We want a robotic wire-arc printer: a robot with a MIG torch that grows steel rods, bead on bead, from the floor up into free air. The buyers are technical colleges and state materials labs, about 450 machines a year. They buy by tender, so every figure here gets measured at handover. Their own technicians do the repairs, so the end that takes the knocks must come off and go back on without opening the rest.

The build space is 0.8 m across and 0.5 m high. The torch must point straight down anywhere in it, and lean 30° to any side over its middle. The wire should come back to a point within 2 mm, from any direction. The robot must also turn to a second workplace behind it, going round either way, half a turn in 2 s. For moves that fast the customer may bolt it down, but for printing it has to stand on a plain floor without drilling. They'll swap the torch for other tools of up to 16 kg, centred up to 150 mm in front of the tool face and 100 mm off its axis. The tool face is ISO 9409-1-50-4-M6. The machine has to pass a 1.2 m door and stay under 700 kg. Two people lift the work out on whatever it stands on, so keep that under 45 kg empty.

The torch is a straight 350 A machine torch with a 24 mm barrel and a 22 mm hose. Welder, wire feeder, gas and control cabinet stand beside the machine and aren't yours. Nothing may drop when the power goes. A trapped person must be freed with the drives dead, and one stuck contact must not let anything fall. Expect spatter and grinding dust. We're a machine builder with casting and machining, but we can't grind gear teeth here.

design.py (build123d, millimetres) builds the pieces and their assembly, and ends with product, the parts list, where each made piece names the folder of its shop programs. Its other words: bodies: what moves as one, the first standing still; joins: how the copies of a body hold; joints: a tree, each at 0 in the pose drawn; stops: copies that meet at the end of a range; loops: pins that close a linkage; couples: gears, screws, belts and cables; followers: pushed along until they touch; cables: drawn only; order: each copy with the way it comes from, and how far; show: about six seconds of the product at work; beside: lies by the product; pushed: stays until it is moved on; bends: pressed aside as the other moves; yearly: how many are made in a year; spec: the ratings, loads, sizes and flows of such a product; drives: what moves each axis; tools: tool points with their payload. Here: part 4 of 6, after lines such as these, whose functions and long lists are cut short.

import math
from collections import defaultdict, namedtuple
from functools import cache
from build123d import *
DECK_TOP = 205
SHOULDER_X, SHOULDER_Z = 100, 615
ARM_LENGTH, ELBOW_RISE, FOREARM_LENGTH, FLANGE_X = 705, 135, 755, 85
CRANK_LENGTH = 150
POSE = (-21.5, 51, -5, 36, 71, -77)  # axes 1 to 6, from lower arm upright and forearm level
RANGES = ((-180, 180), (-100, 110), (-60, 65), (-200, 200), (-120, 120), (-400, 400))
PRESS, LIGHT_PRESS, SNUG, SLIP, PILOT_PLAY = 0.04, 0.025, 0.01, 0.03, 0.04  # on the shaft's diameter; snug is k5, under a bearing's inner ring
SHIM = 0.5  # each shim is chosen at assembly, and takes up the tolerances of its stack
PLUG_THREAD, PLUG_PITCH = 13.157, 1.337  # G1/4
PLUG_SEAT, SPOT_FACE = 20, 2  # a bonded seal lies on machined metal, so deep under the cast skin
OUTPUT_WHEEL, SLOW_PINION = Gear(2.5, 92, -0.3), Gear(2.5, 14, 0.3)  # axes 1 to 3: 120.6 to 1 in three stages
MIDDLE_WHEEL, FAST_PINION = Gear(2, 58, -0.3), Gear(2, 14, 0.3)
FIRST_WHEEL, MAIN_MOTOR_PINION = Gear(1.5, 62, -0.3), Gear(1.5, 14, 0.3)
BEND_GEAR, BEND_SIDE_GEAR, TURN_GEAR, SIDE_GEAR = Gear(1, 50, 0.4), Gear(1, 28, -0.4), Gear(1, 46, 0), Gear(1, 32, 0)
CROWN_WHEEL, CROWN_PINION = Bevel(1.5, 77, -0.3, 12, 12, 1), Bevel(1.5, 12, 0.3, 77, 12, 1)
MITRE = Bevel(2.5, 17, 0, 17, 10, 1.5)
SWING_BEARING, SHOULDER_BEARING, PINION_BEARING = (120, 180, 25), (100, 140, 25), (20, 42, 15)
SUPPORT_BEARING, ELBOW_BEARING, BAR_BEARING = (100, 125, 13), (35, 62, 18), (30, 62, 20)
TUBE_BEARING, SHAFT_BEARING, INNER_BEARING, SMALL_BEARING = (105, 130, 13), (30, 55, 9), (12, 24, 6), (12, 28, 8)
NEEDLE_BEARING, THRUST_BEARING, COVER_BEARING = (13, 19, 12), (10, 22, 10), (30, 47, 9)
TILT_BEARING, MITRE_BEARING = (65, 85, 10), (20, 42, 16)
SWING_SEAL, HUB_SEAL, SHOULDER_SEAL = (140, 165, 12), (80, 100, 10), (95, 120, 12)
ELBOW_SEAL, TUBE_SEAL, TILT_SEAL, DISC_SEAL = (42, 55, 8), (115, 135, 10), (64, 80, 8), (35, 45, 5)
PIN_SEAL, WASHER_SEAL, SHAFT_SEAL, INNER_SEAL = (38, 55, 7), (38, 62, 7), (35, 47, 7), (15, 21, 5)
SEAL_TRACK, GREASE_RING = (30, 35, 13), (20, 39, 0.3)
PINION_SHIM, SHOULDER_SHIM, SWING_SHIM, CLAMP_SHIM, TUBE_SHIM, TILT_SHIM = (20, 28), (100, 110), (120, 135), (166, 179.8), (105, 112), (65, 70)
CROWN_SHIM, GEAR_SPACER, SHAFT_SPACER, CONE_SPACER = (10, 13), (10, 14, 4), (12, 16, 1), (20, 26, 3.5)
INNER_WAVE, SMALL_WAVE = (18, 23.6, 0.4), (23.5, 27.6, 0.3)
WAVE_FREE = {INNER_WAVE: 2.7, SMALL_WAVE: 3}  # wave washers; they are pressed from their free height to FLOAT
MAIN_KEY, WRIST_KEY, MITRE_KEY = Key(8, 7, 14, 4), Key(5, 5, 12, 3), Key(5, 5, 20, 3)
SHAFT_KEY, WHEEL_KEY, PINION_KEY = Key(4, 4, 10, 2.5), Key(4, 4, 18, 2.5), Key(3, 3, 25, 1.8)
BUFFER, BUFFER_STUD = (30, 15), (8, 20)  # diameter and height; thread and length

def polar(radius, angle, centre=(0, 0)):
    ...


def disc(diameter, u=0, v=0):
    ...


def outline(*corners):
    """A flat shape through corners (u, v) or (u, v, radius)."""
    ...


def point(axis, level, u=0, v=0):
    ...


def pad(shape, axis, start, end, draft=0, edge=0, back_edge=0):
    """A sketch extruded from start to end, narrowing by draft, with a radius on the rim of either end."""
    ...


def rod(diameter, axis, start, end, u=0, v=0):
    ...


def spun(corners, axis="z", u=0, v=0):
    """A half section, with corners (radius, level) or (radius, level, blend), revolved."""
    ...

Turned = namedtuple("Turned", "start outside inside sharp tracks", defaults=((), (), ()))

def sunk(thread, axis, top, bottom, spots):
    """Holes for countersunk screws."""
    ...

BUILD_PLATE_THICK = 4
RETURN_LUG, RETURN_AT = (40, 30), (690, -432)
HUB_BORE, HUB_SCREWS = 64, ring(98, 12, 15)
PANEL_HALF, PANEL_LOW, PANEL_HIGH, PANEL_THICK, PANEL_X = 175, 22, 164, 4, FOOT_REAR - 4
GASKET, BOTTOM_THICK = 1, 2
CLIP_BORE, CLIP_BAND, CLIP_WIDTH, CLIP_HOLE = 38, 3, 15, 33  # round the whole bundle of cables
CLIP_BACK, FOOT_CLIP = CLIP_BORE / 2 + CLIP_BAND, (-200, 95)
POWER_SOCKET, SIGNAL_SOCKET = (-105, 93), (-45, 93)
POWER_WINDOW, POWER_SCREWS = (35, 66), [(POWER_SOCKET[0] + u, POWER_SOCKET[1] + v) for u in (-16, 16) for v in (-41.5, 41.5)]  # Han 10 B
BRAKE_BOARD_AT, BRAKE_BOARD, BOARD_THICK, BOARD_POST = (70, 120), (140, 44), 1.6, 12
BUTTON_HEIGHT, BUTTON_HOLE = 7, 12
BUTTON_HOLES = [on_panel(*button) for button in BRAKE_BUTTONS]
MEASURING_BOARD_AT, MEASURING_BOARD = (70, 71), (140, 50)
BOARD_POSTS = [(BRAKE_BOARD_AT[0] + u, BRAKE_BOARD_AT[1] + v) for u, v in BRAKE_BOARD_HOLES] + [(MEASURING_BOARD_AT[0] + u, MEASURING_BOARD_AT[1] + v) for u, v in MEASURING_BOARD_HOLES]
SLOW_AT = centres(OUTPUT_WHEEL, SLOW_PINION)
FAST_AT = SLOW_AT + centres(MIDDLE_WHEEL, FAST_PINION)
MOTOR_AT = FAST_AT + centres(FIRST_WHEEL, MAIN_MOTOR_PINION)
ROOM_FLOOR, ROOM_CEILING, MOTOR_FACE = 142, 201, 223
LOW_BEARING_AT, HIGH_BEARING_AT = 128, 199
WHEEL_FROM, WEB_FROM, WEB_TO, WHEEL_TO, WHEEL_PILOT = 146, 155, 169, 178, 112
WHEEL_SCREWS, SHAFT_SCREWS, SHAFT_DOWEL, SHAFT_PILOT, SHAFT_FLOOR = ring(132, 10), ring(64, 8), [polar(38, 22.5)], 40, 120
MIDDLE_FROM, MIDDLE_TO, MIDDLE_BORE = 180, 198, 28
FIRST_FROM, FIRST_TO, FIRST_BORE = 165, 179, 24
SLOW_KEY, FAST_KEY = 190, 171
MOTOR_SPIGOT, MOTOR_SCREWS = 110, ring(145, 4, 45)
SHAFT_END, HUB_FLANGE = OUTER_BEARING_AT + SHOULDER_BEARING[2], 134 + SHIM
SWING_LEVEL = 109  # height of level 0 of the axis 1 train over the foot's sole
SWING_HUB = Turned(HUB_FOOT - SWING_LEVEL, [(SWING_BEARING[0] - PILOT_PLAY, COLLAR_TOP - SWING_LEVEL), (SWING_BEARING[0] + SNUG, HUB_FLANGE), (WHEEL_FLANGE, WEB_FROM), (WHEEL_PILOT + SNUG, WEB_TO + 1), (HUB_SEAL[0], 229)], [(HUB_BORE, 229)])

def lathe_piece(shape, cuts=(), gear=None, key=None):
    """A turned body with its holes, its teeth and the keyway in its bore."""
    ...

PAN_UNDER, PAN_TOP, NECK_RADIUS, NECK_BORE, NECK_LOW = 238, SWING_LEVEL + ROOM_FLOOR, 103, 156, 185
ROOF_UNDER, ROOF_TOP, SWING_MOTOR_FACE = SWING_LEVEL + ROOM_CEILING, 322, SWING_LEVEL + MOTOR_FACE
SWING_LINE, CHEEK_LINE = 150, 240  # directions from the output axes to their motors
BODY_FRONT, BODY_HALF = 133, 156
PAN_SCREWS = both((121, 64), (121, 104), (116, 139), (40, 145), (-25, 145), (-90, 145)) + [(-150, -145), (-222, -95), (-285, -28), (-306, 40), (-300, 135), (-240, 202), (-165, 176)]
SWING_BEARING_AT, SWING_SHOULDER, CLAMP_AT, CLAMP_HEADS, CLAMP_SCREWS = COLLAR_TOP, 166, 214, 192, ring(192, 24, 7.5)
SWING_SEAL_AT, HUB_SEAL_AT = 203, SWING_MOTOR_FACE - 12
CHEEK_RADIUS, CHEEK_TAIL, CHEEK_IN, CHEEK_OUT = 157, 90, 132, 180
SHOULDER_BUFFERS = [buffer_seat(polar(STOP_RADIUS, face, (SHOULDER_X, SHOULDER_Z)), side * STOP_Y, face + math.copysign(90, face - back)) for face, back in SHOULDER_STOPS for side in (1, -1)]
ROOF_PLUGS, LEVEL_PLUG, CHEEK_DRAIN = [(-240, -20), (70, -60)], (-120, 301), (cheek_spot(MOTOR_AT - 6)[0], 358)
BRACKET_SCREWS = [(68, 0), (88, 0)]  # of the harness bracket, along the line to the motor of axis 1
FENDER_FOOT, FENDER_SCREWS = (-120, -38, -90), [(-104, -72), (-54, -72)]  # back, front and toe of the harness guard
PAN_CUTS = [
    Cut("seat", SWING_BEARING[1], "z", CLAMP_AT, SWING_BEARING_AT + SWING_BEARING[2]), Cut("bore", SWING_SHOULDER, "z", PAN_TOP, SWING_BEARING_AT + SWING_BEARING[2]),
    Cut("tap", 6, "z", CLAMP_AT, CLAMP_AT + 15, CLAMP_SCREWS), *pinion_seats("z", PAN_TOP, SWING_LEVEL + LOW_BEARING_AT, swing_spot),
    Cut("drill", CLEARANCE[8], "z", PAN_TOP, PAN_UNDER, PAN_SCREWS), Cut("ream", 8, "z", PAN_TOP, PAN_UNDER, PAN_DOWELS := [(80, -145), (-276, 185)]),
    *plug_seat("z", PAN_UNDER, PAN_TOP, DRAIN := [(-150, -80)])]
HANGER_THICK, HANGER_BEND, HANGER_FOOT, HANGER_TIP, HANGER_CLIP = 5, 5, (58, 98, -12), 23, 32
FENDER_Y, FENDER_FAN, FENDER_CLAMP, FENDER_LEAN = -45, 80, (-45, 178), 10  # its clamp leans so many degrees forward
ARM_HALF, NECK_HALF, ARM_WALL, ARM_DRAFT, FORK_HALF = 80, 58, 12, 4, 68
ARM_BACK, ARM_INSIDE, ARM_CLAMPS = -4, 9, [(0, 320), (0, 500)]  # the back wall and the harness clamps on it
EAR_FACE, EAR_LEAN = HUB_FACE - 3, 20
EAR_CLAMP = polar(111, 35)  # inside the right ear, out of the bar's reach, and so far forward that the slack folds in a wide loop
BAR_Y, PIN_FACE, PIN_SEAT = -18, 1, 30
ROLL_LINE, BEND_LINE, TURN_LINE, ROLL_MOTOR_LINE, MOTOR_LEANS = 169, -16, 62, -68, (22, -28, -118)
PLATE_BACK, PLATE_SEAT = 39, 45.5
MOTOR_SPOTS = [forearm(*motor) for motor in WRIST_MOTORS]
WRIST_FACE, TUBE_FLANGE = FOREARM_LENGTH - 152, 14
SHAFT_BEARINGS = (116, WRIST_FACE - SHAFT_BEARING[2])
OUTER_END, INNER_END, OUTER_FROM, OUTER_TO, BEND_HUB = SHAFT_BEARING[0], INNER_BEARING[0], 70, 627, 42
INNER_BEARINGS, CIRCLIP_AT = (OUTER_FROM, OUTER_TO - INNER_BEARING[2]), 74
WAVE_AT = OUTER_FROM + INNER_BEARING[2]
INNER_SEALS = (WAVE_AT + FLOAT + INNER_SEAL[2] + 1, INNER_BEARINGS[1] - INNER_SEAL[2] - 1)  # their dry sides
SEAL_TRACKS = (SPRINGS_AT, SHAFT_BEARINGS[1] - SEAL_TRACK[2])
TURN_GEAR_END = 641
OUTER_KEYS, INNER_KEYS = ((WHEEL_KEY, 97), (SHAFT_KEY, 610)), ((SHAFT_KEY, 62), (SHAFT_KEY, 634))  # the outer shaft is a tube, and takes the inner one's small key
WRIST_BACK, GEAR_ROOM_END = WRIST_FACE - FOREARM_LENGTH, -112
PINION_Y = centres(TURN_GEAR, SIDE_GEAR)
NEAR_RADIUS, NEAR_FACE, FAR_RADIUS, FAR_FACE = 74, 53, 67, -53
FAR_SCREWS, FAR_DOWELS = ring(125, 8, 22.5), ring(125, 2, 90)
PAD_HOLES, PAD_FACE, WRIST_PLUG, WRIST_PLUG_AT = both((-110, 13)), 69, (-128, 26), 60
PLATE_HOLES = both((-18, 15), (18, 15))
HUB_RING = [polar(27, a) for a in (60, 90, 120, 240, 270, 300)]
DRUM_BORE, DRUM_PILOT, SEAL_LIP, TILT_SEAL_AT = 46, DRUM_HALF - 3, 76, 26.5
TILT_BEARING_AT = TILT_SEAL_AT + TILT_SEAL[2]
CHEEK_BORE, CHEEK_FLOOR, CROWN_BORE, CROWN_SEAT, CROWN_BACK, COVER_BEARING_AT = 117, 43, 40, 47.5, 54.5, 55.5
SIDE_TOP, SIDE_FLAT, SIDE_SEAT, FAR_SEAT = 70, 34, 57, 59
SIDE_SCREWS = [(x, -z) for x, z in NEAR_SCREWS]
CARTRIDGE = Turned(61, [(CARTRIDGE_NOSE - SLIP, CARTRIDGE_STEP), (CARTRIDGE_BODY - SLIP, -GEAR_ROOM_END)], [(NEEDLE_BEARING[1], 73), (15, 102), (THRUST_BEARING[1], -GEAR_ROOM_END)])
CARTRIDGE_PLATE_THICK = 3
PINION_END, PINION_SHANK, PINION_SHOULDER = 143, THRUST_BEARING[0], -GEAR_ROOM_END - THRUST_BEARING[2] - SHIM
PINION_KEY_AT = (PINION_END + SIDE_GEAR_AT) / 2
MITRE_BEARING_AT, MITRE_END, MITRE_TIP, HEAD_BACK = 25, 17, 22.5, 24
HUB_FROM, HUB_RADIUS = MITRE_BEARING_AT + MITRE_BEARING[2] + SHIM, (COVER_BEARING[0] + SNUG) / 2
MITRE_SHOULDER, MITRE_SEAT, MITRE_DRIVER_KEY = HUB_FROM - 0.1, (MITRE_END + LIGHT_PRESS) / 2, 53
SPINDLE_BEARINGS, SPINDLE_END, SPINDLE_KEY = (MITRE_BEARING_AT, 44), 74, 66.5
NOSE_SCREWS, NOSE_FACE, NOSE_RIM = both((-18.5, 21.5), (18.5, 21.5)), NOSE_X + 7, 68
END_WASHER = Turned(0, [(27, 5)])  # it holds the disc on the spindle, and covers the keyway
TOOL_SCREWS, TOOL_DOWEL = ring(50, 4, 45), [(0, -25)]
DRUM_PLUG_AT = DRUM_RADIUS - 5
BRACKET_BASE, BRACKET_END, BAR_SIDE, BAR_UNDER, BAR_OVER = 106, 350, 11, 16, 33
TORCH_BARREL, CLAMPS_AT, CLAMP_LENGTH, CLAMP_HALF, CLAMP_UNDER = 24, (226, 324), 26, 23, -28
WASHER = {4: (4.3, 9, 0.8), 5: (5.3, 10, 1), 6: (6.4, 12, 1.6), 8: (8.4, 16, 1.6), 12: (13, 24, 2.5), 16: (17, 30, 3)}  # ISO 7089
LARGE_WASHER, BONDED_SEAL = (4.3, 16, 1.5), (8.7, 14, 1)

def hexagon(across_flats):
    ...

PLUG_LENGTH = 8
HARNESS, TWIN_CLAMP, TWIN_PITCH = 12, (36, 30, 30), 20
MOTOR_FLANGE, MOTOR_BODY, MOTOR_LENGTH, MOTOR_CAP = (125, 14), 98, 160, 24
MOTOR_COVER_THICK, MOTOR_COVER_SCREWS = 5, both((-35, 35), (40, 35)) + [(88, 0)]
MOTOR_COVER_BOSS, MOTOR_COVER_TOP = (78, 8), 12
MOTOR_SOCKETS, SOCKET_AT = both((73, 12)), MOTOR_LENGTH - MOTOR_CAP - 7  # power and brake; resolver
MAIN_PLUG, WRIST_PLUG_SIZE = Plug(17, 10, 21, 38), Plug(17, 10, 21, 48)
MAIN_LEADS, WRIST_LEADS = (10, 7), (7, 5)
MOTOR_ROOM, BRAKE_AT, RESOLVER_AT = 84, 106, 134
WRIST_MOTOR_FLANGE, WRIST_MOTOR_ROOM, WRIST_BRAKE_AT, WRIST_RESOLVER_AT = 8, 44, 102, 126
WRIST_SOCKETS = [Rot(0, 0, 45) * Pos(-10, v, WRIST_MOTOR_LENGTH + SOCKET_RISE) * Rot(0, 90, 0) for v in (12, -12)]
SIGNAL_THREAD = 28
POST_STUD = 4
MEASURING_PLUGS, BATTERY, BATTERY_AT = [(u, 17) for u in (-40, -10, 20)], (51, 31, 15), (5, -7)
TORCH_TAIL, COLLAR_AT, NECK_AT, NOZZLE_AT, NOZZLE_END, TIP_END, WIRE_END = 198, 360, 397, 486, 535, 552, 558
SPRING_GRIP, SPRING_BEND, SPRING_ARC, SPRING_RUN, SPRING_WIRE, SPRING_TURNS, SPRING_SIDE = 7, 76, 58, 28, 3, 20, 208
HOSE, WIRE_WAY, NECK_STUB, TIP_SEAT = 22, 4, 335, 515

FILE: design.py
def make_torch_insulator():
    """It keeps the live neck 10 mm from the earthed clamp and bracket."""
    return lathe_piece(Turned(BRACKET_END, [(35, COLLAR_AT)], [(TORCH_BARREL, COLLAR_AT)]))


def make_torch_neck():
    return lathe_piece(Turned(NECK_STUB + 1, [(16, COLLAR_AT), (35, NECK_AT - 3), (37, NECK_AT), (13, NOZZLE_AT - 13), (18, NOZZLE_AT - 9), (16, NOZZLE_AT - 5), (18, NOZZLE_AT), (13, TIP_SEAT)],
                              [(WIRE_WAY, TIP_SEAT - 9), (6, TIP_SEAT)]))


def make_gas_nozzle():
    with BuildPart() as nozzle:
        add(spun([(6.5, NOZZLE_AT), (9.5, NOZZLE_AT), (9.5, NOZZLE_END - 12), (8, NOZZLE_END), (6.5, NOZZLE_END)]))
    return nozzle.part


def make_contact_tip():
    with BuildPart() as tip:
        add(spun([(0, TIP_SEAT - 8), (3, TIP_SEAT - 8), (3, TIP_SEAT), (4, TIP_SEAT), (4, TIP_END - 6), (2, TIP_END), (0.6, TIP_END), (0.6, WIRE_END), (0, WIRE_END)]))
    return tip.part


def spring_line(run):
    """A plane square to the hose guard's middle line, so far back from its seat; the guard bends toward +x."""
    bent = min(max(run - SPRING_GRIP, 0), SPRING_BEND * math.radians(SPRING_ARC))
    return Pos(SPRING_BEND, 0, TORCH_TAIL) * Rot(0, -math.degrees(bent / SPRING_BEND), 0) * Pos(-SPRING_BEND, 0, SPRING_GRIP + bent - run)


SPRING_LENGTH = SPRING_GRIP + SPRING_BEND * math.radians(SPRING_ARC) + SPRING_RUN


def make_hose_guard():
    steps = 8 * SPRING_TURNS
    coil = Edge.make_spline([(spring_line(SPRING_LENGTH * k / steps) * Pos(*polar((TORCH_BARREL - PRESS + SPRING_WIRE) / 2, 45 * k))).position for k in range(steps + 1)])
    with BuildPart() as guard:
        sweep(Plane(coil @ 0, z_dir=coil % 0) * disc(SPRING_WIRE), Wire([coil]), is_frenet=True)
    return guard.part


HOSE_PLUG = 46
HOSE_PLUG_AT = (-560, -590, HOSE_PLUG / 2 - DECK_TOP)


def make_hose_plug():
    """The Euro connector that goes into the wire feeder, which is left out."""
    return lathe_piece(Turned(0, [(30, 50), (HOSE_PLUG, 120), (14, 135)], [(HOSE + 0.2, 20), (WIRE_WAY, 135)]))


RETURN_CABLE, CLAMP_THICK, CLAMP_TOP, CLAMP_HANDLE, RETURN_PLUG = 16, 22, 176, 11, 32
RETURN_PLUG_AT = (-220, -690, RETURN_PLUG / 2)


def make_return_clamp():
    """A sprung brass clamp, its jaws shut on the lug; the cable enters its straight handle."""
    jaw = BUILD_PLATE_THICK / 2
    side = outline((jaw, 6), (17, 6, 2), (2 * CLAMP_HANDLE, 70, 40), (2 * CLAMP_HANDLE, CLAMP_TOP), (0, CLAMP_TOP), (0, 118), (-20, CLAMP_TOP), (-31, CLAMP_TOP, 2), (-16, 80, 40), (-15, 6, 2),
                   (-jaw, 6), (-jaw, 34), (-5, 70), (0, 88), (5, 70), (jaw, 34))
    with BuildPart() as clamp:
        add(pad(side, "x", -CLAMP_THICK / 2, CLAMP_THICK / 2))
        add(pad(hexagon(13).moved(Pos(CLAMP_HANDLE, 104)), "x", -CLAMP_THICK / 2 - 5, CLAMP_THICK / 2 + 5))
        add(rod(RETURN_CABLE + 0.2, "z", CLAMP_TOP, CLAMP_TOP - 20, 0, CLAMP_HANDLE), mode=Mode.SUBTRACT)
    return clamp.part


def make_return_plug():
    entry, grip = RETURN_CABLE / 2 + 0.1, RETURN_PLUG / 2
    with BuildPart() as plug:
        add(spun([(0, 20), (entry, 20), (entry, 0), (11, 0), (grip, 30), (grip, 85, 2), (6.5, 85), (6.5, 105), (0, 105)]))
    return plug.part


# The work: seven pairs of rods that twist up from the build plate. Rows: height, middle of the bundle (x, y), its radius, its twist.
BUNDLE = ((BUILD_PLATE_THICK + 0.3, 1080, 38, 155, 0), (80, 1076, 45, 122, 5), (155, 1076, 46, 86, 12), (230, 1085, 27, 56, 22), (305, 1102, -17, 40, 34), (380, 1122, -71, 35, 48))
ROD_PAIRS, ROD_THICK, ROD_START, SPATTER = 7, 7.5, -62, 0.6


def make_printed_rods():
    with BuildPart() as work:
        add(pad(disc(2 * BUNDLE[0][3] + 24, *BUNDLE[0][1:3]), "z", BUILD_PLATE_THICK, BUILD_PLATE_THICK + SPATTER))
        for number in range(2 * ROD_PAIRS):
            spread = lambda height: (-1) ** number * min(1.7 + height / 14, 90 / ROD_PAIRS)
            rows = [(*polar(radius, ROD_START + 360 * (number // 2) / ROD_PAIRS + twist + spread(z), (x, y)), z) for z, x, y, radius, twist in BUNDLE]
            add(Solid.make_loft([Wire.make_circle(ROD_THICK / 2, Plane(row)) for row in rows]))
    return work.part

# ================================================================ the links as they stand
FLOOR = Rot(0, 0, -90)
BASE = FLOOR * Pos(0, 0, DECK_TOP)
HOUSING = BASE * Rot(0, 0, POSE[0])
SHOULDER = HOUSING * Pos(SHOULDER_X, 0, SHOULDER_Z)
LOWER = SHOULDER * Rot(0, POSE[1], 0)
CRANK = LOWER * Rot(0, POSE[2], 0)
BAR = CRANK * Pos(-CRANK_LENGTH, BAR_Y, 0) * Rot(0, -POSE[2], 0)
UPPER = LOWER * Pos(0, 0, ARM_LENGTH) * Rot(0, POSE[2], 0)
BARREL = UPPER * Pos(0, 0, ELBOW_RISE)
WRIST = BARREL * Rot(POSE[3], 0, 0) * Pos(FOREARM_LENGTH, 0, 0)
TILT = WRIST * Rot(0, POSE[4], 0)
TOOL = TILT * Rot(POSE[5], 0, 0)
RETURN = FLOOR * Pos(*RETURN_AT, BUILD_PLATE_THICK)
FLIP, UP, DOWN = Rot(180, 0, 0), (0, 0, 1), (0, 0, -1)


def seat(frame, axis, level, side=1, spot=(0, 0)):
    """A place on a link whose z points along the axis, or against it."""
    return frame * Plane(point(axis, level, *spot), x_dir=(0, 1, 0) if axis == "x" else (1, 0, 0), z_dir=point(axis, side)).location


def lift(frame, level):
    return frame * Pos(0, 0, level)


def where(frame, *spot):
    return [round(v, 3) for v in (frame * Pos(*spot)).position]


def heading(frame, way):
    return [round(v, 6) for v in (frame * Pos(*way)).position - frame.position]


def meshed(driver, a, centre, b):
    """The place of spur gear b on its centre, with its teeth in the gaps of gear a."""
    spot = (driver.inverse() * centre).position
    line = math.degrees(math.atan2(spot.Y, spot.X))
    return driver * Pos(spot) * Rot(0, 0, line + 180 + (180 + a.teeth * line) / b.teeth)


def bevel_meshed(driver, a, other, b):
    """The same for bevel gear b, which shares its apex with a and lies along the z of other."""
    way = Vector(*heading(driver.inverse() * other, UP))
    return driver * Plane((0, 0, 0), x_dir=UP, z_dir=way).location * Rot(0, 0, (180 + a.teeth * math.degrees(math.atan2(way.Y, way.X))) / b.teeth)


# ================================================================ pieces, places and order of assembly
# Every screw and lock nut gets thread locker, every dowel and sliding gear retaining compound, every taper plug thread sealant. Flange sealant goes on the bare joints round oil:
# pan, clamp ring, seal collar, shoulder covers, motor plate, both wrist covers, the drum's hubs and their screws, nose ring and end washer; it is not drawn
ORANGE, STEEL, BLACK_STEEL, RUBBER = "#e8641e paint", "steel", "blackened steel", "black rubber"
PLACES, BODIES, BOUGHT = defaultdict(list), defaultdict(list), {}
JOINS, JOINTS, COUPLES, LOOPS, MOTORS = [], [], [], [], {}


def buy(name, label, **facts):
    BOUGHT[name] = {"bought": label, **facts}
    return name


def thread(d, pitch, start, end, male=False, spot=(0, 0), place=Location()):
    return {"male": male, "d": d, "pitch": pitch, "from": where(place, *spot, start), "to": where(place, *spot, end)}


def join(how, first, *others):
    JOINS.extend([first, other, how] for other in others)


def hinge(name, on, moves, place, **facts):
    JOINTS.append({"name": name, "type": "hinge", "on": on, "moves": moves, "at": where(place, 0, 0, 0), "axis": heading(place, UP), **facts})


def main_axis(number, on, moves, place):
    """From the elbow on, an axis is driven through those before it, which their own motors hold meanwhile."""
    held = {"after": {f"axis {other}": 0 for other in range(1, number)}} if number > 2 else {}
    hinge(f"axis {number}", on, moves, place, range=[end - POSE[number - 1] for end in RANGES[number - 1]], **held)


def geared(body, on, place, drive, ratio, *between):
    hinge(body, on, body, place)
    COUPLES.append({"follows": body, "drive": drive, "ratio": ratio, "between": list(between)})


def pinned(first, second, place):
    LOOPS.append({"between": [first, second], "at": where(place, 0, 0, 0), "axis": heading(place, UP)})


class Bench:
    """The steps that build one group. Ways in are given in the piece's own axes."""

    def __init__(self, name):
        self.name, self.steps = name, []

    def step(self, copies, frame, way=UP, travel=100, path=None):
        move = {"path": [heading(frame, leg) for leg in path]} if path else {"from": heading(frame, way), "travel": travel}
        self.steps.append({"put": copies, **(move if self.steps else {})})

    def unit(self, parts, frame, *how, **more):
        copies = []
        for name, body, place in parts:
            PLACES[name].append(place)
            copies.append(f"{name}-{len(PLACES[name])}")
            BODIES[body].append(copies[-1])
        self.step(copies, frame, *how, **more)
        return copies

    def many(self, name, body, places, *how, **more):
        return self.unit([(name, body, place) for place in places], places[0], *how, **more)

    def fit(self, name, body, place, *how, into=None, **more):
        copy, = self.many(name, body, [place], *how, **more)
        if into:
            join("press", copy, into)
        return copy

    def take(self, group, frame, *how, **more):
        self.steps.append({"group": group.name, "steps": group.steps})
        self.step(["@" + group.name], frame, *how, **more)

    def screws(self, d, length, body, face, spots, finish=BLACK_STEEL, sunk=False, washers=False, **more):
        """Screws on the plane z = 0 of face, heads toward +z."""
        places, painted = [face * Pos(*spot) for spot in spots], "Painted " * (finish == ORANGE) + "Bright " * (finish == "zinc steel")
        more = more or {"travel": length + 40}
        if washers:
            self.many(buy(f"{painted}washer".capitalize() + f" M{d}", f"ISO7089 M{d}", finish=finish), body, places, **more)
        name = f"{painted}{'sunk ' * sunk}screw".capitalize() + f" M{d}x{length}"
        return self.many(buy(name, f"ISO{10642 if sunk else 4762} M{d}x{length}", finish=finish), body, [lift(place, WASHER[d][2] * washers if washers else 0) for place in places], **more)

    def nuts(self, d, body, places, travel=60):
        return self.many(buy(f"Nut M{d}", f"ISO4032 M{d}", finish="zinc steel"), body, places, UP, travel)

    def dowels(self, d, length, body, face, spots, into):
        """Half of each stands out of the face."""
        join("press", into, *self.many(buy(f"Dowel {d}x{length}", f"ISO2338 {d}x{length}"), body, [face * Pos(*spot, -length / 2) for spot in spots], UP, max(60, length + 20)))

    def key(self, key, body, shaft_place, shaft, level, into, **way):
        size = f"{key.width}x{key.height}x{key.length}"
        self.fit(buy(f"Key {size}", f"parallel key DIN 6885 A {size}", material="steel", finish=STEEL), body, shaft_place * Pos(shaft / 2 - key.depth, 0, level), (1, 0, 0), 60, into=into, **way)

    def bearing(self, size, place, inner_body, outer_body, way=UP, travel=100, shaft=None, housing=None, cup_on=None, **more):
        """A tapered roller bearing comes apart: its cup may go into the housing on another bench."""
        name, label, grams = BEARINGS[size]
        rings = [buy(f"{name} {part} ring", f"{label} {'x'.join(map(str, size))}", grams=grams * share, material="steel", finish=STEEL) for part, share in (("inner", 0.74), ("outer", 0.26))]
        if cup_on:
            inner, outer = self.fit(rings[0], inner_body, place, way, travel), cup_on.fit(rings[1], outer_body, place if way == DOWN else lift(place, size[2]) * FLIP, UP, travel)
        else:
            inner, outer = self.unit(zip(rings, (inner_body, outer_body), (place, place)), place, way, travel, **more)
        for copy, other in ((inner, shaft), (outer, housing)):
            if other:
                join("press", copy, other)
        return inner, outer

    def seal(self, size, body, place, into, *how):
        label = "x".join(map(str, size))
        return self.fit(buy(f"Lip seal {label}", f"NBR shaft seal {label}", material="rubber NBR", finish=RUBBER), body, place, *how, into=into)

    def shim(self, size, body, place, *how):
        label = "x".join(map(str, size))
        self.fit(buy(f"Shim {label}", f"shim ring {label}x{SHIM}", material="steel", finish=STEEL), body, place, *how)

    def spacer(self, size, body, place, *how):
        label = "x".join(map(str, size))
        self.fit(buy(f"Spacer {label}", f"ground spacer ring {label}", material="steel", finish=STEEL), body, place, *how)

    def wave_washer(self, size, body, place, *how):
        label = "x".join(map(str, size))
        self.fit(buy(f"Wave washer {label}", f"ball bearing wave washer {label}, {WAVE_FREE[size]} high when free", material="spring steel", finish=BLACK_STEEL, flexible=True), body, place, *how)

    def end_screw(self, body, place):
        """It holds a gear on the end of its shaft."""
        self.fit(buy("Large washer", f"large washer {'x'.join(map(str, LARGE_WASHER))}", material="steel", finish=BLACK_STEEL), body, place, UP, 40)
        self.screws(4, 8, body, lift(place, LARGE_WASHER[2]), ORIGIN)

    def o_ring(self, bore, cord, body, place, *how):
        return self.fit(buy(f"O-ring {bore}x{cord}", f"ORING {bore}x{cord}", material="rubber NBR"), body, place, *how)

    def plug(self, body, place, travel=50):
        self.fit(buy("Oil plug", "magnetic oil plug G1/4 with bonded seal", material="steel", finish=ORANGE, threads=[thread(PLUG_THREAD, PLUG_PITCH, 0, -PLUG_LENGTH, True)]), body, place, UP, travel)

    def twin_clamp(self, body, place, back, length, finish, *how, **more):
        """Its screw comes through a wall so thick."""
        clamp = buy("Twin clamp", f"twin clamp DIN 3015-3 for two {HARNESS} mm cables, with its nut plate", grams=40, material="PP", finish="green plastic", threads=[thread(6, 1, 0, TWIN_CLAMP[2])])
        self.fit(clamp, body, place, *how, **more)
        self.screws(6, length, body, lift(place, -back) * FLIP, ORIGIN, finish, sunk=True)

    def buffer(self, body, place):
        label = f"polyurethane buffer {BUFFER[0]}x{BUFFER[1]}, 90 Shore A, with an M{BUFFER_STUD[0]} stud"
        self.fit(buy("Buffer", label, grams=25, material="TPU", finish="#e8641e plastic", threads=[thread(BUFFER_STUD[0], 1.25, 0, -BUFFER_STUD[1], True)]), body, place, UP, 30)

    def clip(self, body, place, length, *how):
        self.fit(buy("Cable clip", f"rubber-lined P-clip DIN 3016, {CLIP_BORE} mm", grams=25, material="steel", finish=RUBBER), body, place, *how)
        self.screws(6, length, body, seat(place, "x", CLIP_BACK - CLIP_BAND, -1, (CLIP_HOLE, 0)), ORIGIN, "zinc steel", washers=True, travel=30)

    def plugs(self, names, plug, leads, body, places, **way):
        """Power and brake, then resolver; their keys are coded so that they can't be swapped."""
        for name, insert, lead, place in zip(names, ("4 poles 630 V 14 A and 3 poles 60 V", "8 poles 60 V"), leads, places):
            label = f"keyed round plug M{plug.thread}, {insert}, for a screened {lead} mm lead"
            self.fit(buy(name, label, material="brass", finish=ORANGE, threads=[thread(plug.thread, 1, 0, plug.engaged)]), body, place, **way)

    def motor(self, axis, kind, body, place, rotor_name, rotor_place):
        """A servo motor with its pinion, brake and resolver."""
        label, grams, brake_at, resolver_at, threads = SERVOS[kind]
        parts = [(buy(f"{kind} motor stator", label, grams=grams[0], material="aluminium", finish=ORANGE, threads=threads), body, place), (buy(rotor_name, label, grams=grams[1], material="steel", finish=STEEL), f"rotor {axis}", rotor_place),
                 (buy(f"{kind} motor brake", label, grams=grams[2], material="steel", finish=BLACK_STEEL), body, lift(place, brake_at)), (buy(f"{kind} motor resolver", label, grams=grams[3], material="steel", finish="copper"), body, lift(place, resolver_at))]
        MOTORS[axis] = self.unit(parts, place, UP, 120)[:2]
        return MOTORS[axis][1]


BEARINGS = {
    SWING_BEARING: ("Swing bearing", "crossed roller bearing RB12025", 2600), SHOULDER_BEARING: ("Shoulder bearing", "tapered roller bearing 32920", 1150), PINION_BEARING: ("Pinion bearing", "tapered roller bearing 32004", 100),
    SUPPORT_BEARING: ("Support bearing", "sealed ball bearing 61820 C3", 310), ELBOW_BEARING: ("Elbow bearing", "tapered roller bearing 32007", 225), BAR_BEARING: ("Bar bearing", "spherical roller bearing 22206", 290),
    TUBE_BEARING: ("Tube bearing", "ball bearing 61821", 320), SHAFT_BEARING: ("Drive shaft bearing", "ball bearing 16006", 85), INNER_BEARING: ("Inner shaft bearing", "ball bearing 61901", 11), SMALL_BEARING: ("Small bearing", "ball bearing 6001", 22),
    THRUST_BEARING: ("Cartridge bearing", "double-row angular ball bearing 3900", 17), COVER_BEARING: ("Wrist bearing", "ball bearing 61906", 50),
    TILT_BEARING: ("Tilt bearing", "ball bearing 61813", 130), MITRE_BEARING: ("Mitre bearing", "double-row angular ball bearing 3004", 105)}
SERVOS = {
    "Main": ("AC servo motor 2.4 kW 7 Nm 3300 rpm with pinion, 24 V brake and resolver", (6500, 3000, 1100, 200), BRAKE_AT, RESOLVER_AT, [thread(5, 0.8, MOTOR_LENGTH, MOTOR_LENGTH - 12, spot=spot) for spot in MOTOR_COVER_SCREWS]
             + [thread(MAIN_PLUG.thread, 1, SOCKET_AT, SOCKET_AT - MAIN_PLUG.engaged, True, spot) for spot in MOTOR_SOCKETS]),
    "Wrist": ("AC servo motor 0.45 kW 1.4 Nm 3200 rpm with pinion, 24 V brake and resolver", (1600, 750, 250, 80), WRIST_BRAKE_AT, WRIST_RESOLVER_AT,
              [thread(WRIST_PLUG_SIZE.thread, 1, 0, WRIST_PLUG_SIZE.engaged, True, place=socket) for socket in WRIST_SOCKETS])}
ratio = lambda driver, follower: -driver.teeth / follower.teeth

def reduction(gears, axis, train, wheel_body, wheel_place, hub, sense, floor, lid):
    """The output wheel and both pinion shafts, on the bench of the wheel's hub; floor and lid take the cups. Gives the last shaft.
    Each shaft is pressed into its wheel and both its cones on an anvil. Wheels and cones overlap, so the shafts are then meshed from the side,
    in a setting frame that holds them at their centres and carries the whole set into its room; no press force passes through rollers."""
    slow, fast = f"slow pinion {axis}", f"fast pinion {axis}"
    slow_place = meshed(wheel_place, OUTPUT_WHEEL, train * Pos(SLOW_AT, 0, 0), SLOW_PINION)
    fast_place = meshed(slow_place, MIDDLE_WHEEL, train * Pos(FAST_AT, 0, 0), FAST_PINION)
    wheel = gears.fit("Output wheel", wheel_body, wheel_place, UP, 130, into=hub)
    gears.screws(10, 30, wheel_body, lift(wheel_place, WEB_TO), WHEEL_SCREWS, travel=130)
    made = {}
    for body, place, pinion, gear, bore, key_cut, way in ((slow, slow_place, "Slow pinion", "Middle wheel", MIDDLE_BORE, SLOW_KEY, UP), (fast, fast_place, "Fast pinion", "First wheel", FIRST_BORE, FAST_KEY, DOWN)):
        group = Bench(body)
        shaft = group.fit(pinion, body, place)
        group.key(MAIN_KEY, body, place, bore, key_cut, shaft)
        made[body] = shaft, group.fit(gear, body, place, way, into=shaft)
        group.bearing(PINION_BEARING, lift(place, LOW_BEARING_AT), body, "gear housing", DOWN, shaft=shaft, **floor)
        group.shim(PINION_SHIM, body, lift(place, HIGH_BEARING_AT - SHIM))
        if axis == 1:
            group.fit(buy("Grease ring", "Nilos ring 32004 AV", material="steel", finish="zinc steel"), body, lift(place, HIGH_BEARING_AT))
        group.bearing(PINION_BEARING, lift(place, HIGH_BEARING_AT + GREASE_RING[2] * (axis == 1)), body, "gear housing", shaft=shaft, **lid)
        gears.take(group, train, (1, 0, 0))
    geared(slow, "gear housing", slow_place, "crank" if axis == 3 else f"axis {axis}", sense * ratio(OUTPUT_WHEEL, SLOW_PINION), made[slow][0], wheel)
    geared(fast, "gear housing", fast_place, slow, ratio(MIDDLE_WHEEL, FAST_PINION), made[fast][0], made[slow][1])
    return fast, fast_place, made[fast][1]


def main_motor(bench, axis, train, last):
    fast, fast_place, first_wheel = last
    place, body = train * Pos(MOTOR_AT, 0, MOTOR_FACE), "gear housing"
    rotor_place = meshed(fast_place, FIRST_WHEEL, place, MAIN_MOTOR_PINION)
    bench.o_ring(109.5, 3, body, lift(place, -1.15))
    rotor = bench.motor(axis, "Main", body, place, "Main motor rotor", rotor_place)
    geared(f"rotor {axis}", body, rotor_place, fast, ratio(FIRST_WHEEL, MAIN_MOTOR_PINION), rotor, first_wheel)
    bench.screws(8, 25, body, lift(place, MOTOR_FLANGE[1]), MOTOR_SCREWS, ORANGE, washers=True, travel=190)
    bench.fit("Motor gasket", body, lift(place, MOTOR_LENGTH), UP, 40)
    bench.fit("Motor cover", body, lift(place, MOTOR_LENGTH + GASKET), UP, 40)
    bench.screws(5, 16, body, lift(place, MOTOR_LENGTH + GASKET + MOTOR_COVER_THICK), MOTOR_COVER_SCREWS, ORANGE)
    bench.screws(6, 12, body, lift(place, MOTOR_LENGTH + GASKET + MOTOR_COVER_TOP), ORIGIN, ORANGE)
    bench.plugs(("Motor plug", "Resolver plug"), MAIN_PLUG, MAIN_LEADS, body, [place * Pos(*spot, SOCKET_AT) * FLIP for spot in MOTOR_SOCKETS], path=[(0, 0, MAIN_PLUG.engaged + 2), (60, 0, 0)])


SWING_TRAIN = lift(HOUSING, SWING_LEVEL) * Rot(0, 0, SWING_LINE)
CHEEK_TRAINS = {side: seat(SHOULDER, "y", 0, side) * Rot(0, 0, -side * CHEEK_LINE) for side in (1, -1)}
mirrored = lambda spots: [(u, -v) for u, v in spots]
ORIGIN = [(0, 0)]
HANGER, FENDER = lift(HOUSING, SWING_MOTOR_FACE - 2) * Rot(0, 0, SWING_LINE), lift(HOUSING, SWING_MOTOR_FACE)
# The clamps of the wrist's harness, from the roof to the elbow; it runs along their y.
HARNESS_CLAMPS = [seat(FENDER, "y", FENDER_Y, -1, FENDER_CLAMP) * Rot(0, 0, -FENDER_LEAN), seat(LOWER, "y", -FORK_HALF, 1, EAR_CLAMP) * Rot(0, 0, 180 + EAR_LEAN), *(seat(LOWER, "x", ARM_INSIDE, 1, spot) for spot in ARM_CLAMPS)]


def build_gearbox():
    bench, body, hub_place = Bench("gearbox"), "gear housing", lift(BASE, SWING_LEVEL)
    pan = bench.fit("Pan", body, HOUSING)
    bench.bearing(SWING_BEARING, lift(HOUSING, SWING_BEARING_AT), "base", body, DOWN, housing=pan)
    bench.shim(CLAMP_SHIM, body, lift(HOUSING, SWING_BEARING_AT - SHIM), DOWN)
    neck = Bench("clamp ring")
    neck.seal(SWING_SEAL, body, lift(HOUSING, SWING_SEAL_AT), neck.fit("Clamp ring", body, HOUSING))
    bench.take(neck, HOUSING, DOWN)
    bench.screws(6, 35, body, lift(HOUSING, CLAMP_HEADS) * FLIP, CLAMP_SCREWS)
    bench.shim(SWING_SHIM, "base", lift(hub_place, HUB_FLANGE - SHIM))
    gears, top = Bench("gear set 1"), Bench("housing with cups")
    hub, housing = gears.fit("Swing hub", "base", hub_place), top.fit("Gear housing", body, HOUSING)
    last = reduction(gears, 1, SWING_TRAIN, "base", hub_place, hub, -1, dict(housing=pan, cup_on=bench), dict(housing=housing, cup_on=top))
    bench.take(gears, SWING_TRAIN)
    bench.dowels(8, 20, body, lift(HOUSING, PAN_TOP), PAN_DOWELS, pan)
    bench.take(top, HOUSING, UP, 140)
    under = lift(HOUSING, PAN_UNDER) * FLIP
    bench.screws(8, 30, body, under, mirrored(PAN_SCREWS), ORANGE)
    bench.plug(body, under * Pos(*mirrored(DRAIN)[0], -SPOT_FACE))
    for spot in ROOF_PLUGS:
        bench.plug(body, HOUSING * Pos(*spot, ROOF_TOP - SPOT_FACE))
    bench.plug(body, seat(HOUSING, "y", SPOT_FACE - BODY_HALF, -1, LEVEL_PLUG))
    drain = buy("Taper plug", "magnetic taper plug R1/4 DIN 906", material="steel", finish=ORANGE, threads=[thread(PLUG_THREAD, PLUG_PITCH, 0, -PLUG_LENGTH, True)])
    for side in (1, -1):
        bench.fit(drain, body, seat(HOUSING, "y", side * CHEEK_IN, -side, CHEEK_DRAIN), UP, 50)
    for place in SHOULDER_BUFFERS:
        bench.buffer(body, HOUSING * place)
    bench.seal(HUB_SEAL, body, lift(HOUSING, HUB_SEAL_AT + HUB_SEAL[2]) * FLIP, housing, DOWN, 60)
    bench.fit(buy("Cable bush", f"collared cable bush for a {HUB_BORE} mm hole", material="PA6", finish="black plastic"), "base", lift(hub_place, SWING_HUB.outside[-1][1]), UP, 40, into=hub)
    bench.fit("Harness bracket", body, HANGER, UP, 60)
    bench.screws(6, 16, body, lift(HANGER, HANGER_THICK), BRACKET_SCREWS)
    bench.clip(body, lift(HANGER, HANGER_CLIP) * Rot(0, 0, 90) * FLIP, 10, DOWN, 60)
    bench.fit("Harness guard", body, FENDER, UP, 480)
    bench.screws(8, 16, body, lift(FENDER, HANGER_THICK), FENDER_SCREWS)
    bench.twin_clamp(body, HARNESS_CLAMPS[0], HANGER_THICK, 35, BLACK_STEEL, (-1, 0, 0), 200)
    main_motor(bench, 1, SWING_TRAIN, last)
    main_axis(1, "base", body, BASE)
    return bench, housing


PANEL = seat(BASE, "x", PANEL_X - GASKET - PANEL_THICK)


def build_panel():
    bench, inside = Bench("connector panel"), lift(PANEL, PANEL_THICK)
    panel = bench.fit("Connector panel", "base", PANEL)
    cap = buy("Button cap", f"sealing cap with stem for a {BUTTON_HOLE} mm hole", material="silicone", finish=RUBBER)
    join("press", panel, *bench.many(cap, "base", [PANEL * Pos(*spot) for spot in BUTTON_HOLES], DOWN, 40))
    bench.fit(buy("Power socket", "Han-Modular 10 B bulkhead socket, 24 poles and earth, 400 V 16 A", grams=190, material="aluminium", finish="grey paint"), "base", PANEL * Pos(*POWER_SOCKET), DOWN, 60)
    bench.screws(4, 8, "base", lift(PANEL, -4) * FLIP, mirrored(POWER_SCREWS))
    label = "round signal socket, 12 poles, keyed, with its nut"
    bench.fit(buy("Signal socket", label, grams=55, material="brass", finish="nickel", threads=[thread(SIGNAL_THREAD, 1, 0, 20, True)]), "base", PANEL * Pos(*SIGNAL_SOCKET), DOWN, 60)
    bench.fit(buy("Signal socket nut", "panel nut M28x1", material="brass", finish="nickel", threads=[thread(SIGNAL_THREAD, 1, 0, 4)]), "base", inside * Pos(*SIGNAL_SOCKET), UP, 60)
    bench.many(buy("Board post", "hexagon spacer M3x12, male and female", material="brass", finish="brass", threads=[thread(3, 0.5, 0, -POST_STUD, True), thread(3, 0.5, BOARD_POST, BOARD_POST - 7)]), "base", [inside * Pos(*spot) for spot in BOARD_POSTS])
    bench.fit("Brake release board", "base", inside * Pos(*BRAKE_BOARD_AT, BOARD_POST + BOARD_THICK) * Rot(0, 180, 0), DOWN)
    place = inside * Pos(*MEASURING_BOARD_AT, BOARD_POST)
    board = bench.fit(buy("Measuring board", "measuring board for six resolvers, 24 V, with battery clip", grams=70, material="FR4", finish="green plastic"), "base", place)
    battery = buy("Backup battery", "lithium battery pack 7.2 V 2.6 Ah, primary, fused", grams=45, material="plastic", finish="blue plastic")
    join("clamp", board, bench.fit(battery, "base", place * Pos(*BATTERY_AT, BOARD_THICK + 0.5), (1, 0, 0), 90))
    bench.screws(3, 6, "base", lift(inside, BOARD_POST + BOARD_THICK), BOARD_POSTS)
    return bench


FOREARM = seat(WRIST, "x", -FOREARM_LENGTH)
CASE = seat(BARREL, "x", 0)
TORCH = seat(TOOL, "x", 0)
WRIST_MOTOR_PLACES = [seat(UPPER, "x", PLATE_BACK, -1, spot) * Rot(0, 0, -lean) for spot, lean in zip(MOTOR_SPOTS, MOTOR_LEANS)]


def build_cartridge(body, place, wrist_bench, housing):
    bench, shimmed = Bench(f"{body} cartridge"), Bench(body)
    cartridge = bench.fit("Cartridge", "forearm", place)
    bench.fit(buy("Needle bearing", "needle roller bearing HK1312 13x19x12", grams=9, material="steel", finish=STEEL), "forearm", lift(place, CARTRIDGE.start), DOWN, 40, into=cartridge)
    inner, _ = bench.bearing(THRUST_BEARING, lift(place, PINION_SHOULDER + SHIM), body, "forearm", housing=cartridge)
    pinion = shimmed.fit("Crown pinion", body, place, into=inner)
    shimmed.shim(CROWN_SHIM, body, lift(place, PINION_SHOULDER))
    bench.take(shimmed, place, DOWN, 120)
    bench.spacer(GEAR_SPACER, body, lift(place, -GEAR_ROOM_END))
    bench.key(PINION_KEY, body, place, PINION_SHANK, PINION_KEY_AT, pinion)
    wrist_bench.take(bench, place, UP, 140)
    return pinion


def build_wrist():
    """The wrist is a unit that comes off at its flange. Gives the bench, and the place and copy of both side gears."""
    bench, near, far, tilt_near, tilt_far = Bench("wrist"), *(seat(frame, "y", 0, side) for frame in (WRIST, TILT) for side in (1, -1))
    housing = bench.fit("Wrist housing", "forearm", WRIST)
    for frame in (near, far):
        bench.seal(TILT_SEAL, "forearm", lift(frame, TILT_SEAL_AT), housing)

    drum, spindle_group, nose = Bench("tilt housing"), Bench("spindle"), seat(TILT, "x", 0)
    drum.fit("Tilt housing", "tilt", TILT)
    spindle = spindle_group.fit("Spindle", "tool", TORCH)
    spindle_group.shim(PINION_SHIM, "tool", lift(TORCH, SPINDLE_BEARINGS[0] - SHIM))
    _, rear_cup = spindle_group.bearing(PINION_BEARING, lift(TORCH, SPINDLE_BEARINGS[0] + PINION_BEARING[2]) * FLIP, "tool", "tilt", DOWN, shaft=spindle)
    spindle_group.spacer(CONE_SPACER, "tool", lift(TORCH, SPINDLE_BEARINGS[0] + PINION_BEARING[2]))
    spindle_group.shim(PINION_SHIM, "tool", lift(TORCH, SPINDLE_BEARINGS[1] - SHIM))
    nose_ring = spindle_group.fit("Nose ring", "tilt", nose, into=rear_cup)
    spindle_group.bearing(PINION_BEARING, lift(TORCH, SPINDLE_BEARINGS[1]), "tool", "tilt", shaft=spindle, housing=nose_ring)
    spindle_group.key(WRIST_KEY, "tool", TORCH, PINION_BEARING[0], SPINDLE_KEY, spindle, path=[(WRIST_KEY.depth + 1, 0, 0), (0, 0, 40)])
    spindle_group.seal(DISC_SEAL, "tilt", lift(nose, NOSE_FACE) * FLIP, nose_ring, DOWN, 40)
    drum.take(spindle_group, TORCH)
    drum.screws(4, 16, "tilt", lift(nose, NOSE_FACE), NOSE_SCREWS, sunk=True)
    flange = Bench("tool disc")  # it takes its dowel while it lies on the anvil
    tool_disc = flange.fit("Tool disc", "tool", TORCH, into=spindle)
    flange.dowels(6, 14, "tool", lift(TORCH, FLANGE_X), TOOL_DOWEL, tool_disc)
    drum.take(flange, TORCH)
    drum.fit("End washer", "tool", lift(TORCH, SPINDLE_END))
    drum.screws(6, 16, "tool", lift(TORCH, SPINDLE_END + END_WASHER.outside[-1][1]), ORIGIN, sunk=True)
    drum.plug("tilt", lift(TILT, DRUM_PLUG_AT))
    bench.take(drum, WRIST, (1, 0, 0), 170)

    mitre_place, far_hub, near_hub = bevel_meshed(TORCH, MITRE, tilt_far, MITRE), Bench("far hub"), Bench("near hub")
    mitre = far_hub.fit("Mitre driver", "mitre", mitre_place)
    far_hub.shim(PINION_SHIM, "mitre", lift(mitre_place, MITRE_BEARING_AT - SHIM))
    _, mitre_ring = far_hub.bearing(MITRE_BEARING, lift(mitre_place, MITRE_BEARING_AT), "mitre", "tilt", shaft=mitre)
    far_hub.shim(PINION_SHIM, "mitre", lift(mitre_place, HUB_FROM - SHIM))
    far_hub.key(MITRE_KEY, "mitre", mitre_place, MITRE_END, MITRE_DRIVER_KEY, mitre)
    hubs = far_hub.fit("Mitre carrier", "tilt", tilt_far, into=mitre_ring), near_hub.fit("Trunnion", "tilt", tilt_near)
    for group, frame, hub in zip((far_hub, near_hub), (tilt_far, tilt_near), hubs):
        group.shim(TILT_SHIM, "tilt", lift(frame, TILT_BEARING_AT + TILT_BEARING[2]), DOWN)
        group.bearing(TILT_BEARING, lift(frame, TILT_BEARING_AT), "tilt", "forearm", DOWN, shaft=hub, housing=housing)
        bench.take(group, frame)
    bench.screws(5, 30, "tilt", lift(tilt_far, CROWN_SEAT), HUB_RING, sunk=True)
    main_axis(5, "forearm", "tilt", near)
    main_axis(6, "tilt", "tool", TORCH)
    geared("mitre", "tilt", mitre_place, "axis 6", -1, mitre, spindle)
    hinge("crown hub", "forearm", "crown hub", mitre_place)
    pinned("crown hub", "mitre", mitre_place * Pos(MITRE_END / 2, 0, MITRE_DRIVER_KEY))

    pinions, crowns = {}, {}
    for name, piece, body, frame, drive in (("bend", "Crown wheel", "tilt", tilt_near, "axis 5"), ("turn", "Crown hub", "crown hub", mitre_place, "crown hub")):
        crown_place = lift(frame, PINION_Y)
        place = bevel_meshed(crown_place, CROWN_WHEEL, seat(WRIST, "x", 0, -1), CROWN_PINION)
        pinions[name] = place, build_cartridge(f"{name} pinion", place, bench, housing)
        crowns[name] = bench.fit(piece, body, crown_place)
        geared(f"{name} pinion", "forearm", place, drive, ratio(CROWN_WHEEL, CROWN_PINION), pinions[name][1], crowns[name])
    bench.screws(5, 40, "tilt", lift(tilt_near, CROWN_BACK), HUB_RING, sunk=True)
    bench.fit("Side cover", "forearm", near)
    bench.screws(6, 16, "forearm", lift(near, SIDE_SEAT), SIDE_SCREWS, ORANGE, washers=True)
    bench.bearing(COVER_BEARING, lift(mitre_place, COVER_BEARING_AT), "crown hub", "forearm", shaft=crowns["turn"])
    bench.dowels(4, 10, "forearm", lift(far, -FAR_FACE), FAR_DOWELS, housing)
    bench.fit("Far cover", "forearm", far)
    bench.screws(4, 16, "forearm", lift(far, FAR_SEAT), FAR_SCREWS, ORANGE)
    bench.plug("forearm", seat(WRIST, "y", WRIST_PLUG_AT, 1, WRIST_PLUG))
    back = seat(WRIST, "x", GEAR_ROOM_END, -1)
    bench.fit("Cartridge plate", "forearm", back)
    bench.screws(4, 10, "forearm", lift(back, CARTRIDGE_PLATE_THICK), PLATE_HOLES, sunk=True)
    side_gears = {}
    for name, piece in (("turn", "Side gear"), ("bend", "Bend side gear")):
        place, pinion = pinions[name]
        side_gears[name] = place, bench.fit(piece, f"{name} pinion", place)
        join("glue", side_gears[name][1], pinion)
        bench.end_screw(f"{name} pinion", lift(place, PINION_END))
    bench.fit(buy("Wrist O-ring", "NBR O-ring 126x4", material="rubber NBR", finish=RUBBER), "forearm", lift(FOREARM, WRIST_FACE + 1.55), DOWN, 60)
    return bench, side_gears


def seal_track(bench, level, shaft, way):
    bench.fit(buy("Seal track", f"inner ring IR {'x'.join(map(str, SEAL_TRACK))} EGS, ground without lead", material="steel", finish=STEEL), "outer shaft", lift(FOREARM, level), way, 140, into=shaft)


def build_drive_shafts(side_gears):
    """Both shafts with their front gears. Gives the bench, each shaft's place, the outer shaft, and the ring that goes into the tube."""
    bench, outer_body, inner_body = Bench("drive shafts"), "outer shaft", "inner shaft"
    (bend_place, bend_side), (turn_place, turn_side) = side_gears["bend"], side_gears["turn"]
    outer_place, inner_place = meshed(bend_place, BEND_SIDE_GEAR, FOREARM, BEND_GEAR) * FLIP, meshed(turn_place, SIDE_GEAR, FOREARM, TURN_GEAR) * FLIP
    outer = bench.fit("Outer shaft", outer_body, outer_place)
    seal_track(bench, SEAL_TRACKS[1], outer, UP)
    _, front_ring = bench.bearing(SHAFT_BEARING, lift(FOREARM, SHAFT_BEARINGS[1]), outer_body, "forearm", shaft=outer)
    bench.key(OUTER_KEYS[1][0], outer_body, outer_place, OUTER_END, OUTER_KEYS[1][1], outer)
    bend_gear = bench.fit("Bend gear", outer_body, outer_place, into=outer)
    inner = bench.fit("Inner shaft", inner_body, inner_place, UP, 600)
    bench.seal(INNER_SEAL, outer_body, lift(FOREARM, INNER_SEALS[1]), outer)
    bench.bearing(INNER_BEARING, lift(FOREARM, INNER_BEARINGS[1]), inner_body, outer_body, shaft=inner, housing=outer)
    bench.seal(INNER_SEAL, outer_body, lift(FOREARM, INNER_SEALS[0]) * FLIP, outer)
    bench.wave_washer(INNER_WAVE, outer_body, lift(FOREARM, WAVE_AT), DOWN)
    bench.bearing(INNER_BEARING, lift(FOREARM, INNER_BEARINGS[0]), inner_body, outer_body, DOWN, shaft=inner)
    bench.spacer(SHAFT_SPACER, inner_body, lift(FOREARM, OUTER_TO))
    bench.spacer(SHAFT_SPACER, inner_body, lift(FOREARM, OUTER_FROM - SHAFT_SPACER[2]), DOWN)
    for key, level in INNER_KEYS:
        bench.key(key, inner_body, inner_place, INNER_END, level, inner)
    turn_gear = bench.fit("Turn gear", inner_body, inner_place)
    join("glue", turn_gear, inner)
    bench.end_screw(inner_body, lift(FOREARM, TURN_GEAR_END))
    geared(inner_body, "forearm", inner_place, "turn pinion", -ratio(SIDE_GEAR, TURN_GEAR), turn_gear, turn_side)
    geared(outer_body, "forearm", outer_place, "bend pinion", -ratio(BEND_SIDE_GEAR, BEND_GEAR), bend_gear, bend_side)
    pinned("turn wheel", inner_body, inner_place * Pos(INNER_END / 2, 0, INNER_KEYS[0][1]))
    pinned("bend wheel", outer_body, outer_place * Pos(OUTER_END / 2, 0, OUTER_KEYS[0][1]))
    return bench, {"turn": inner_place, "bend": outer_place}, outer, front_ring


def bar_pin(bench, body, link, into, back, screw, **way):
    eye = (-CRANK_LENGTH, 0)
    pin = bench.fit("Bar pin", body, seat(link, "y", PIN_FACE, -1, eye), into=into, **way)
    bench.screws(8, screw, body, seat(link, "y", back, 1, eye), ORIGIN, sunk=True)
    return pin
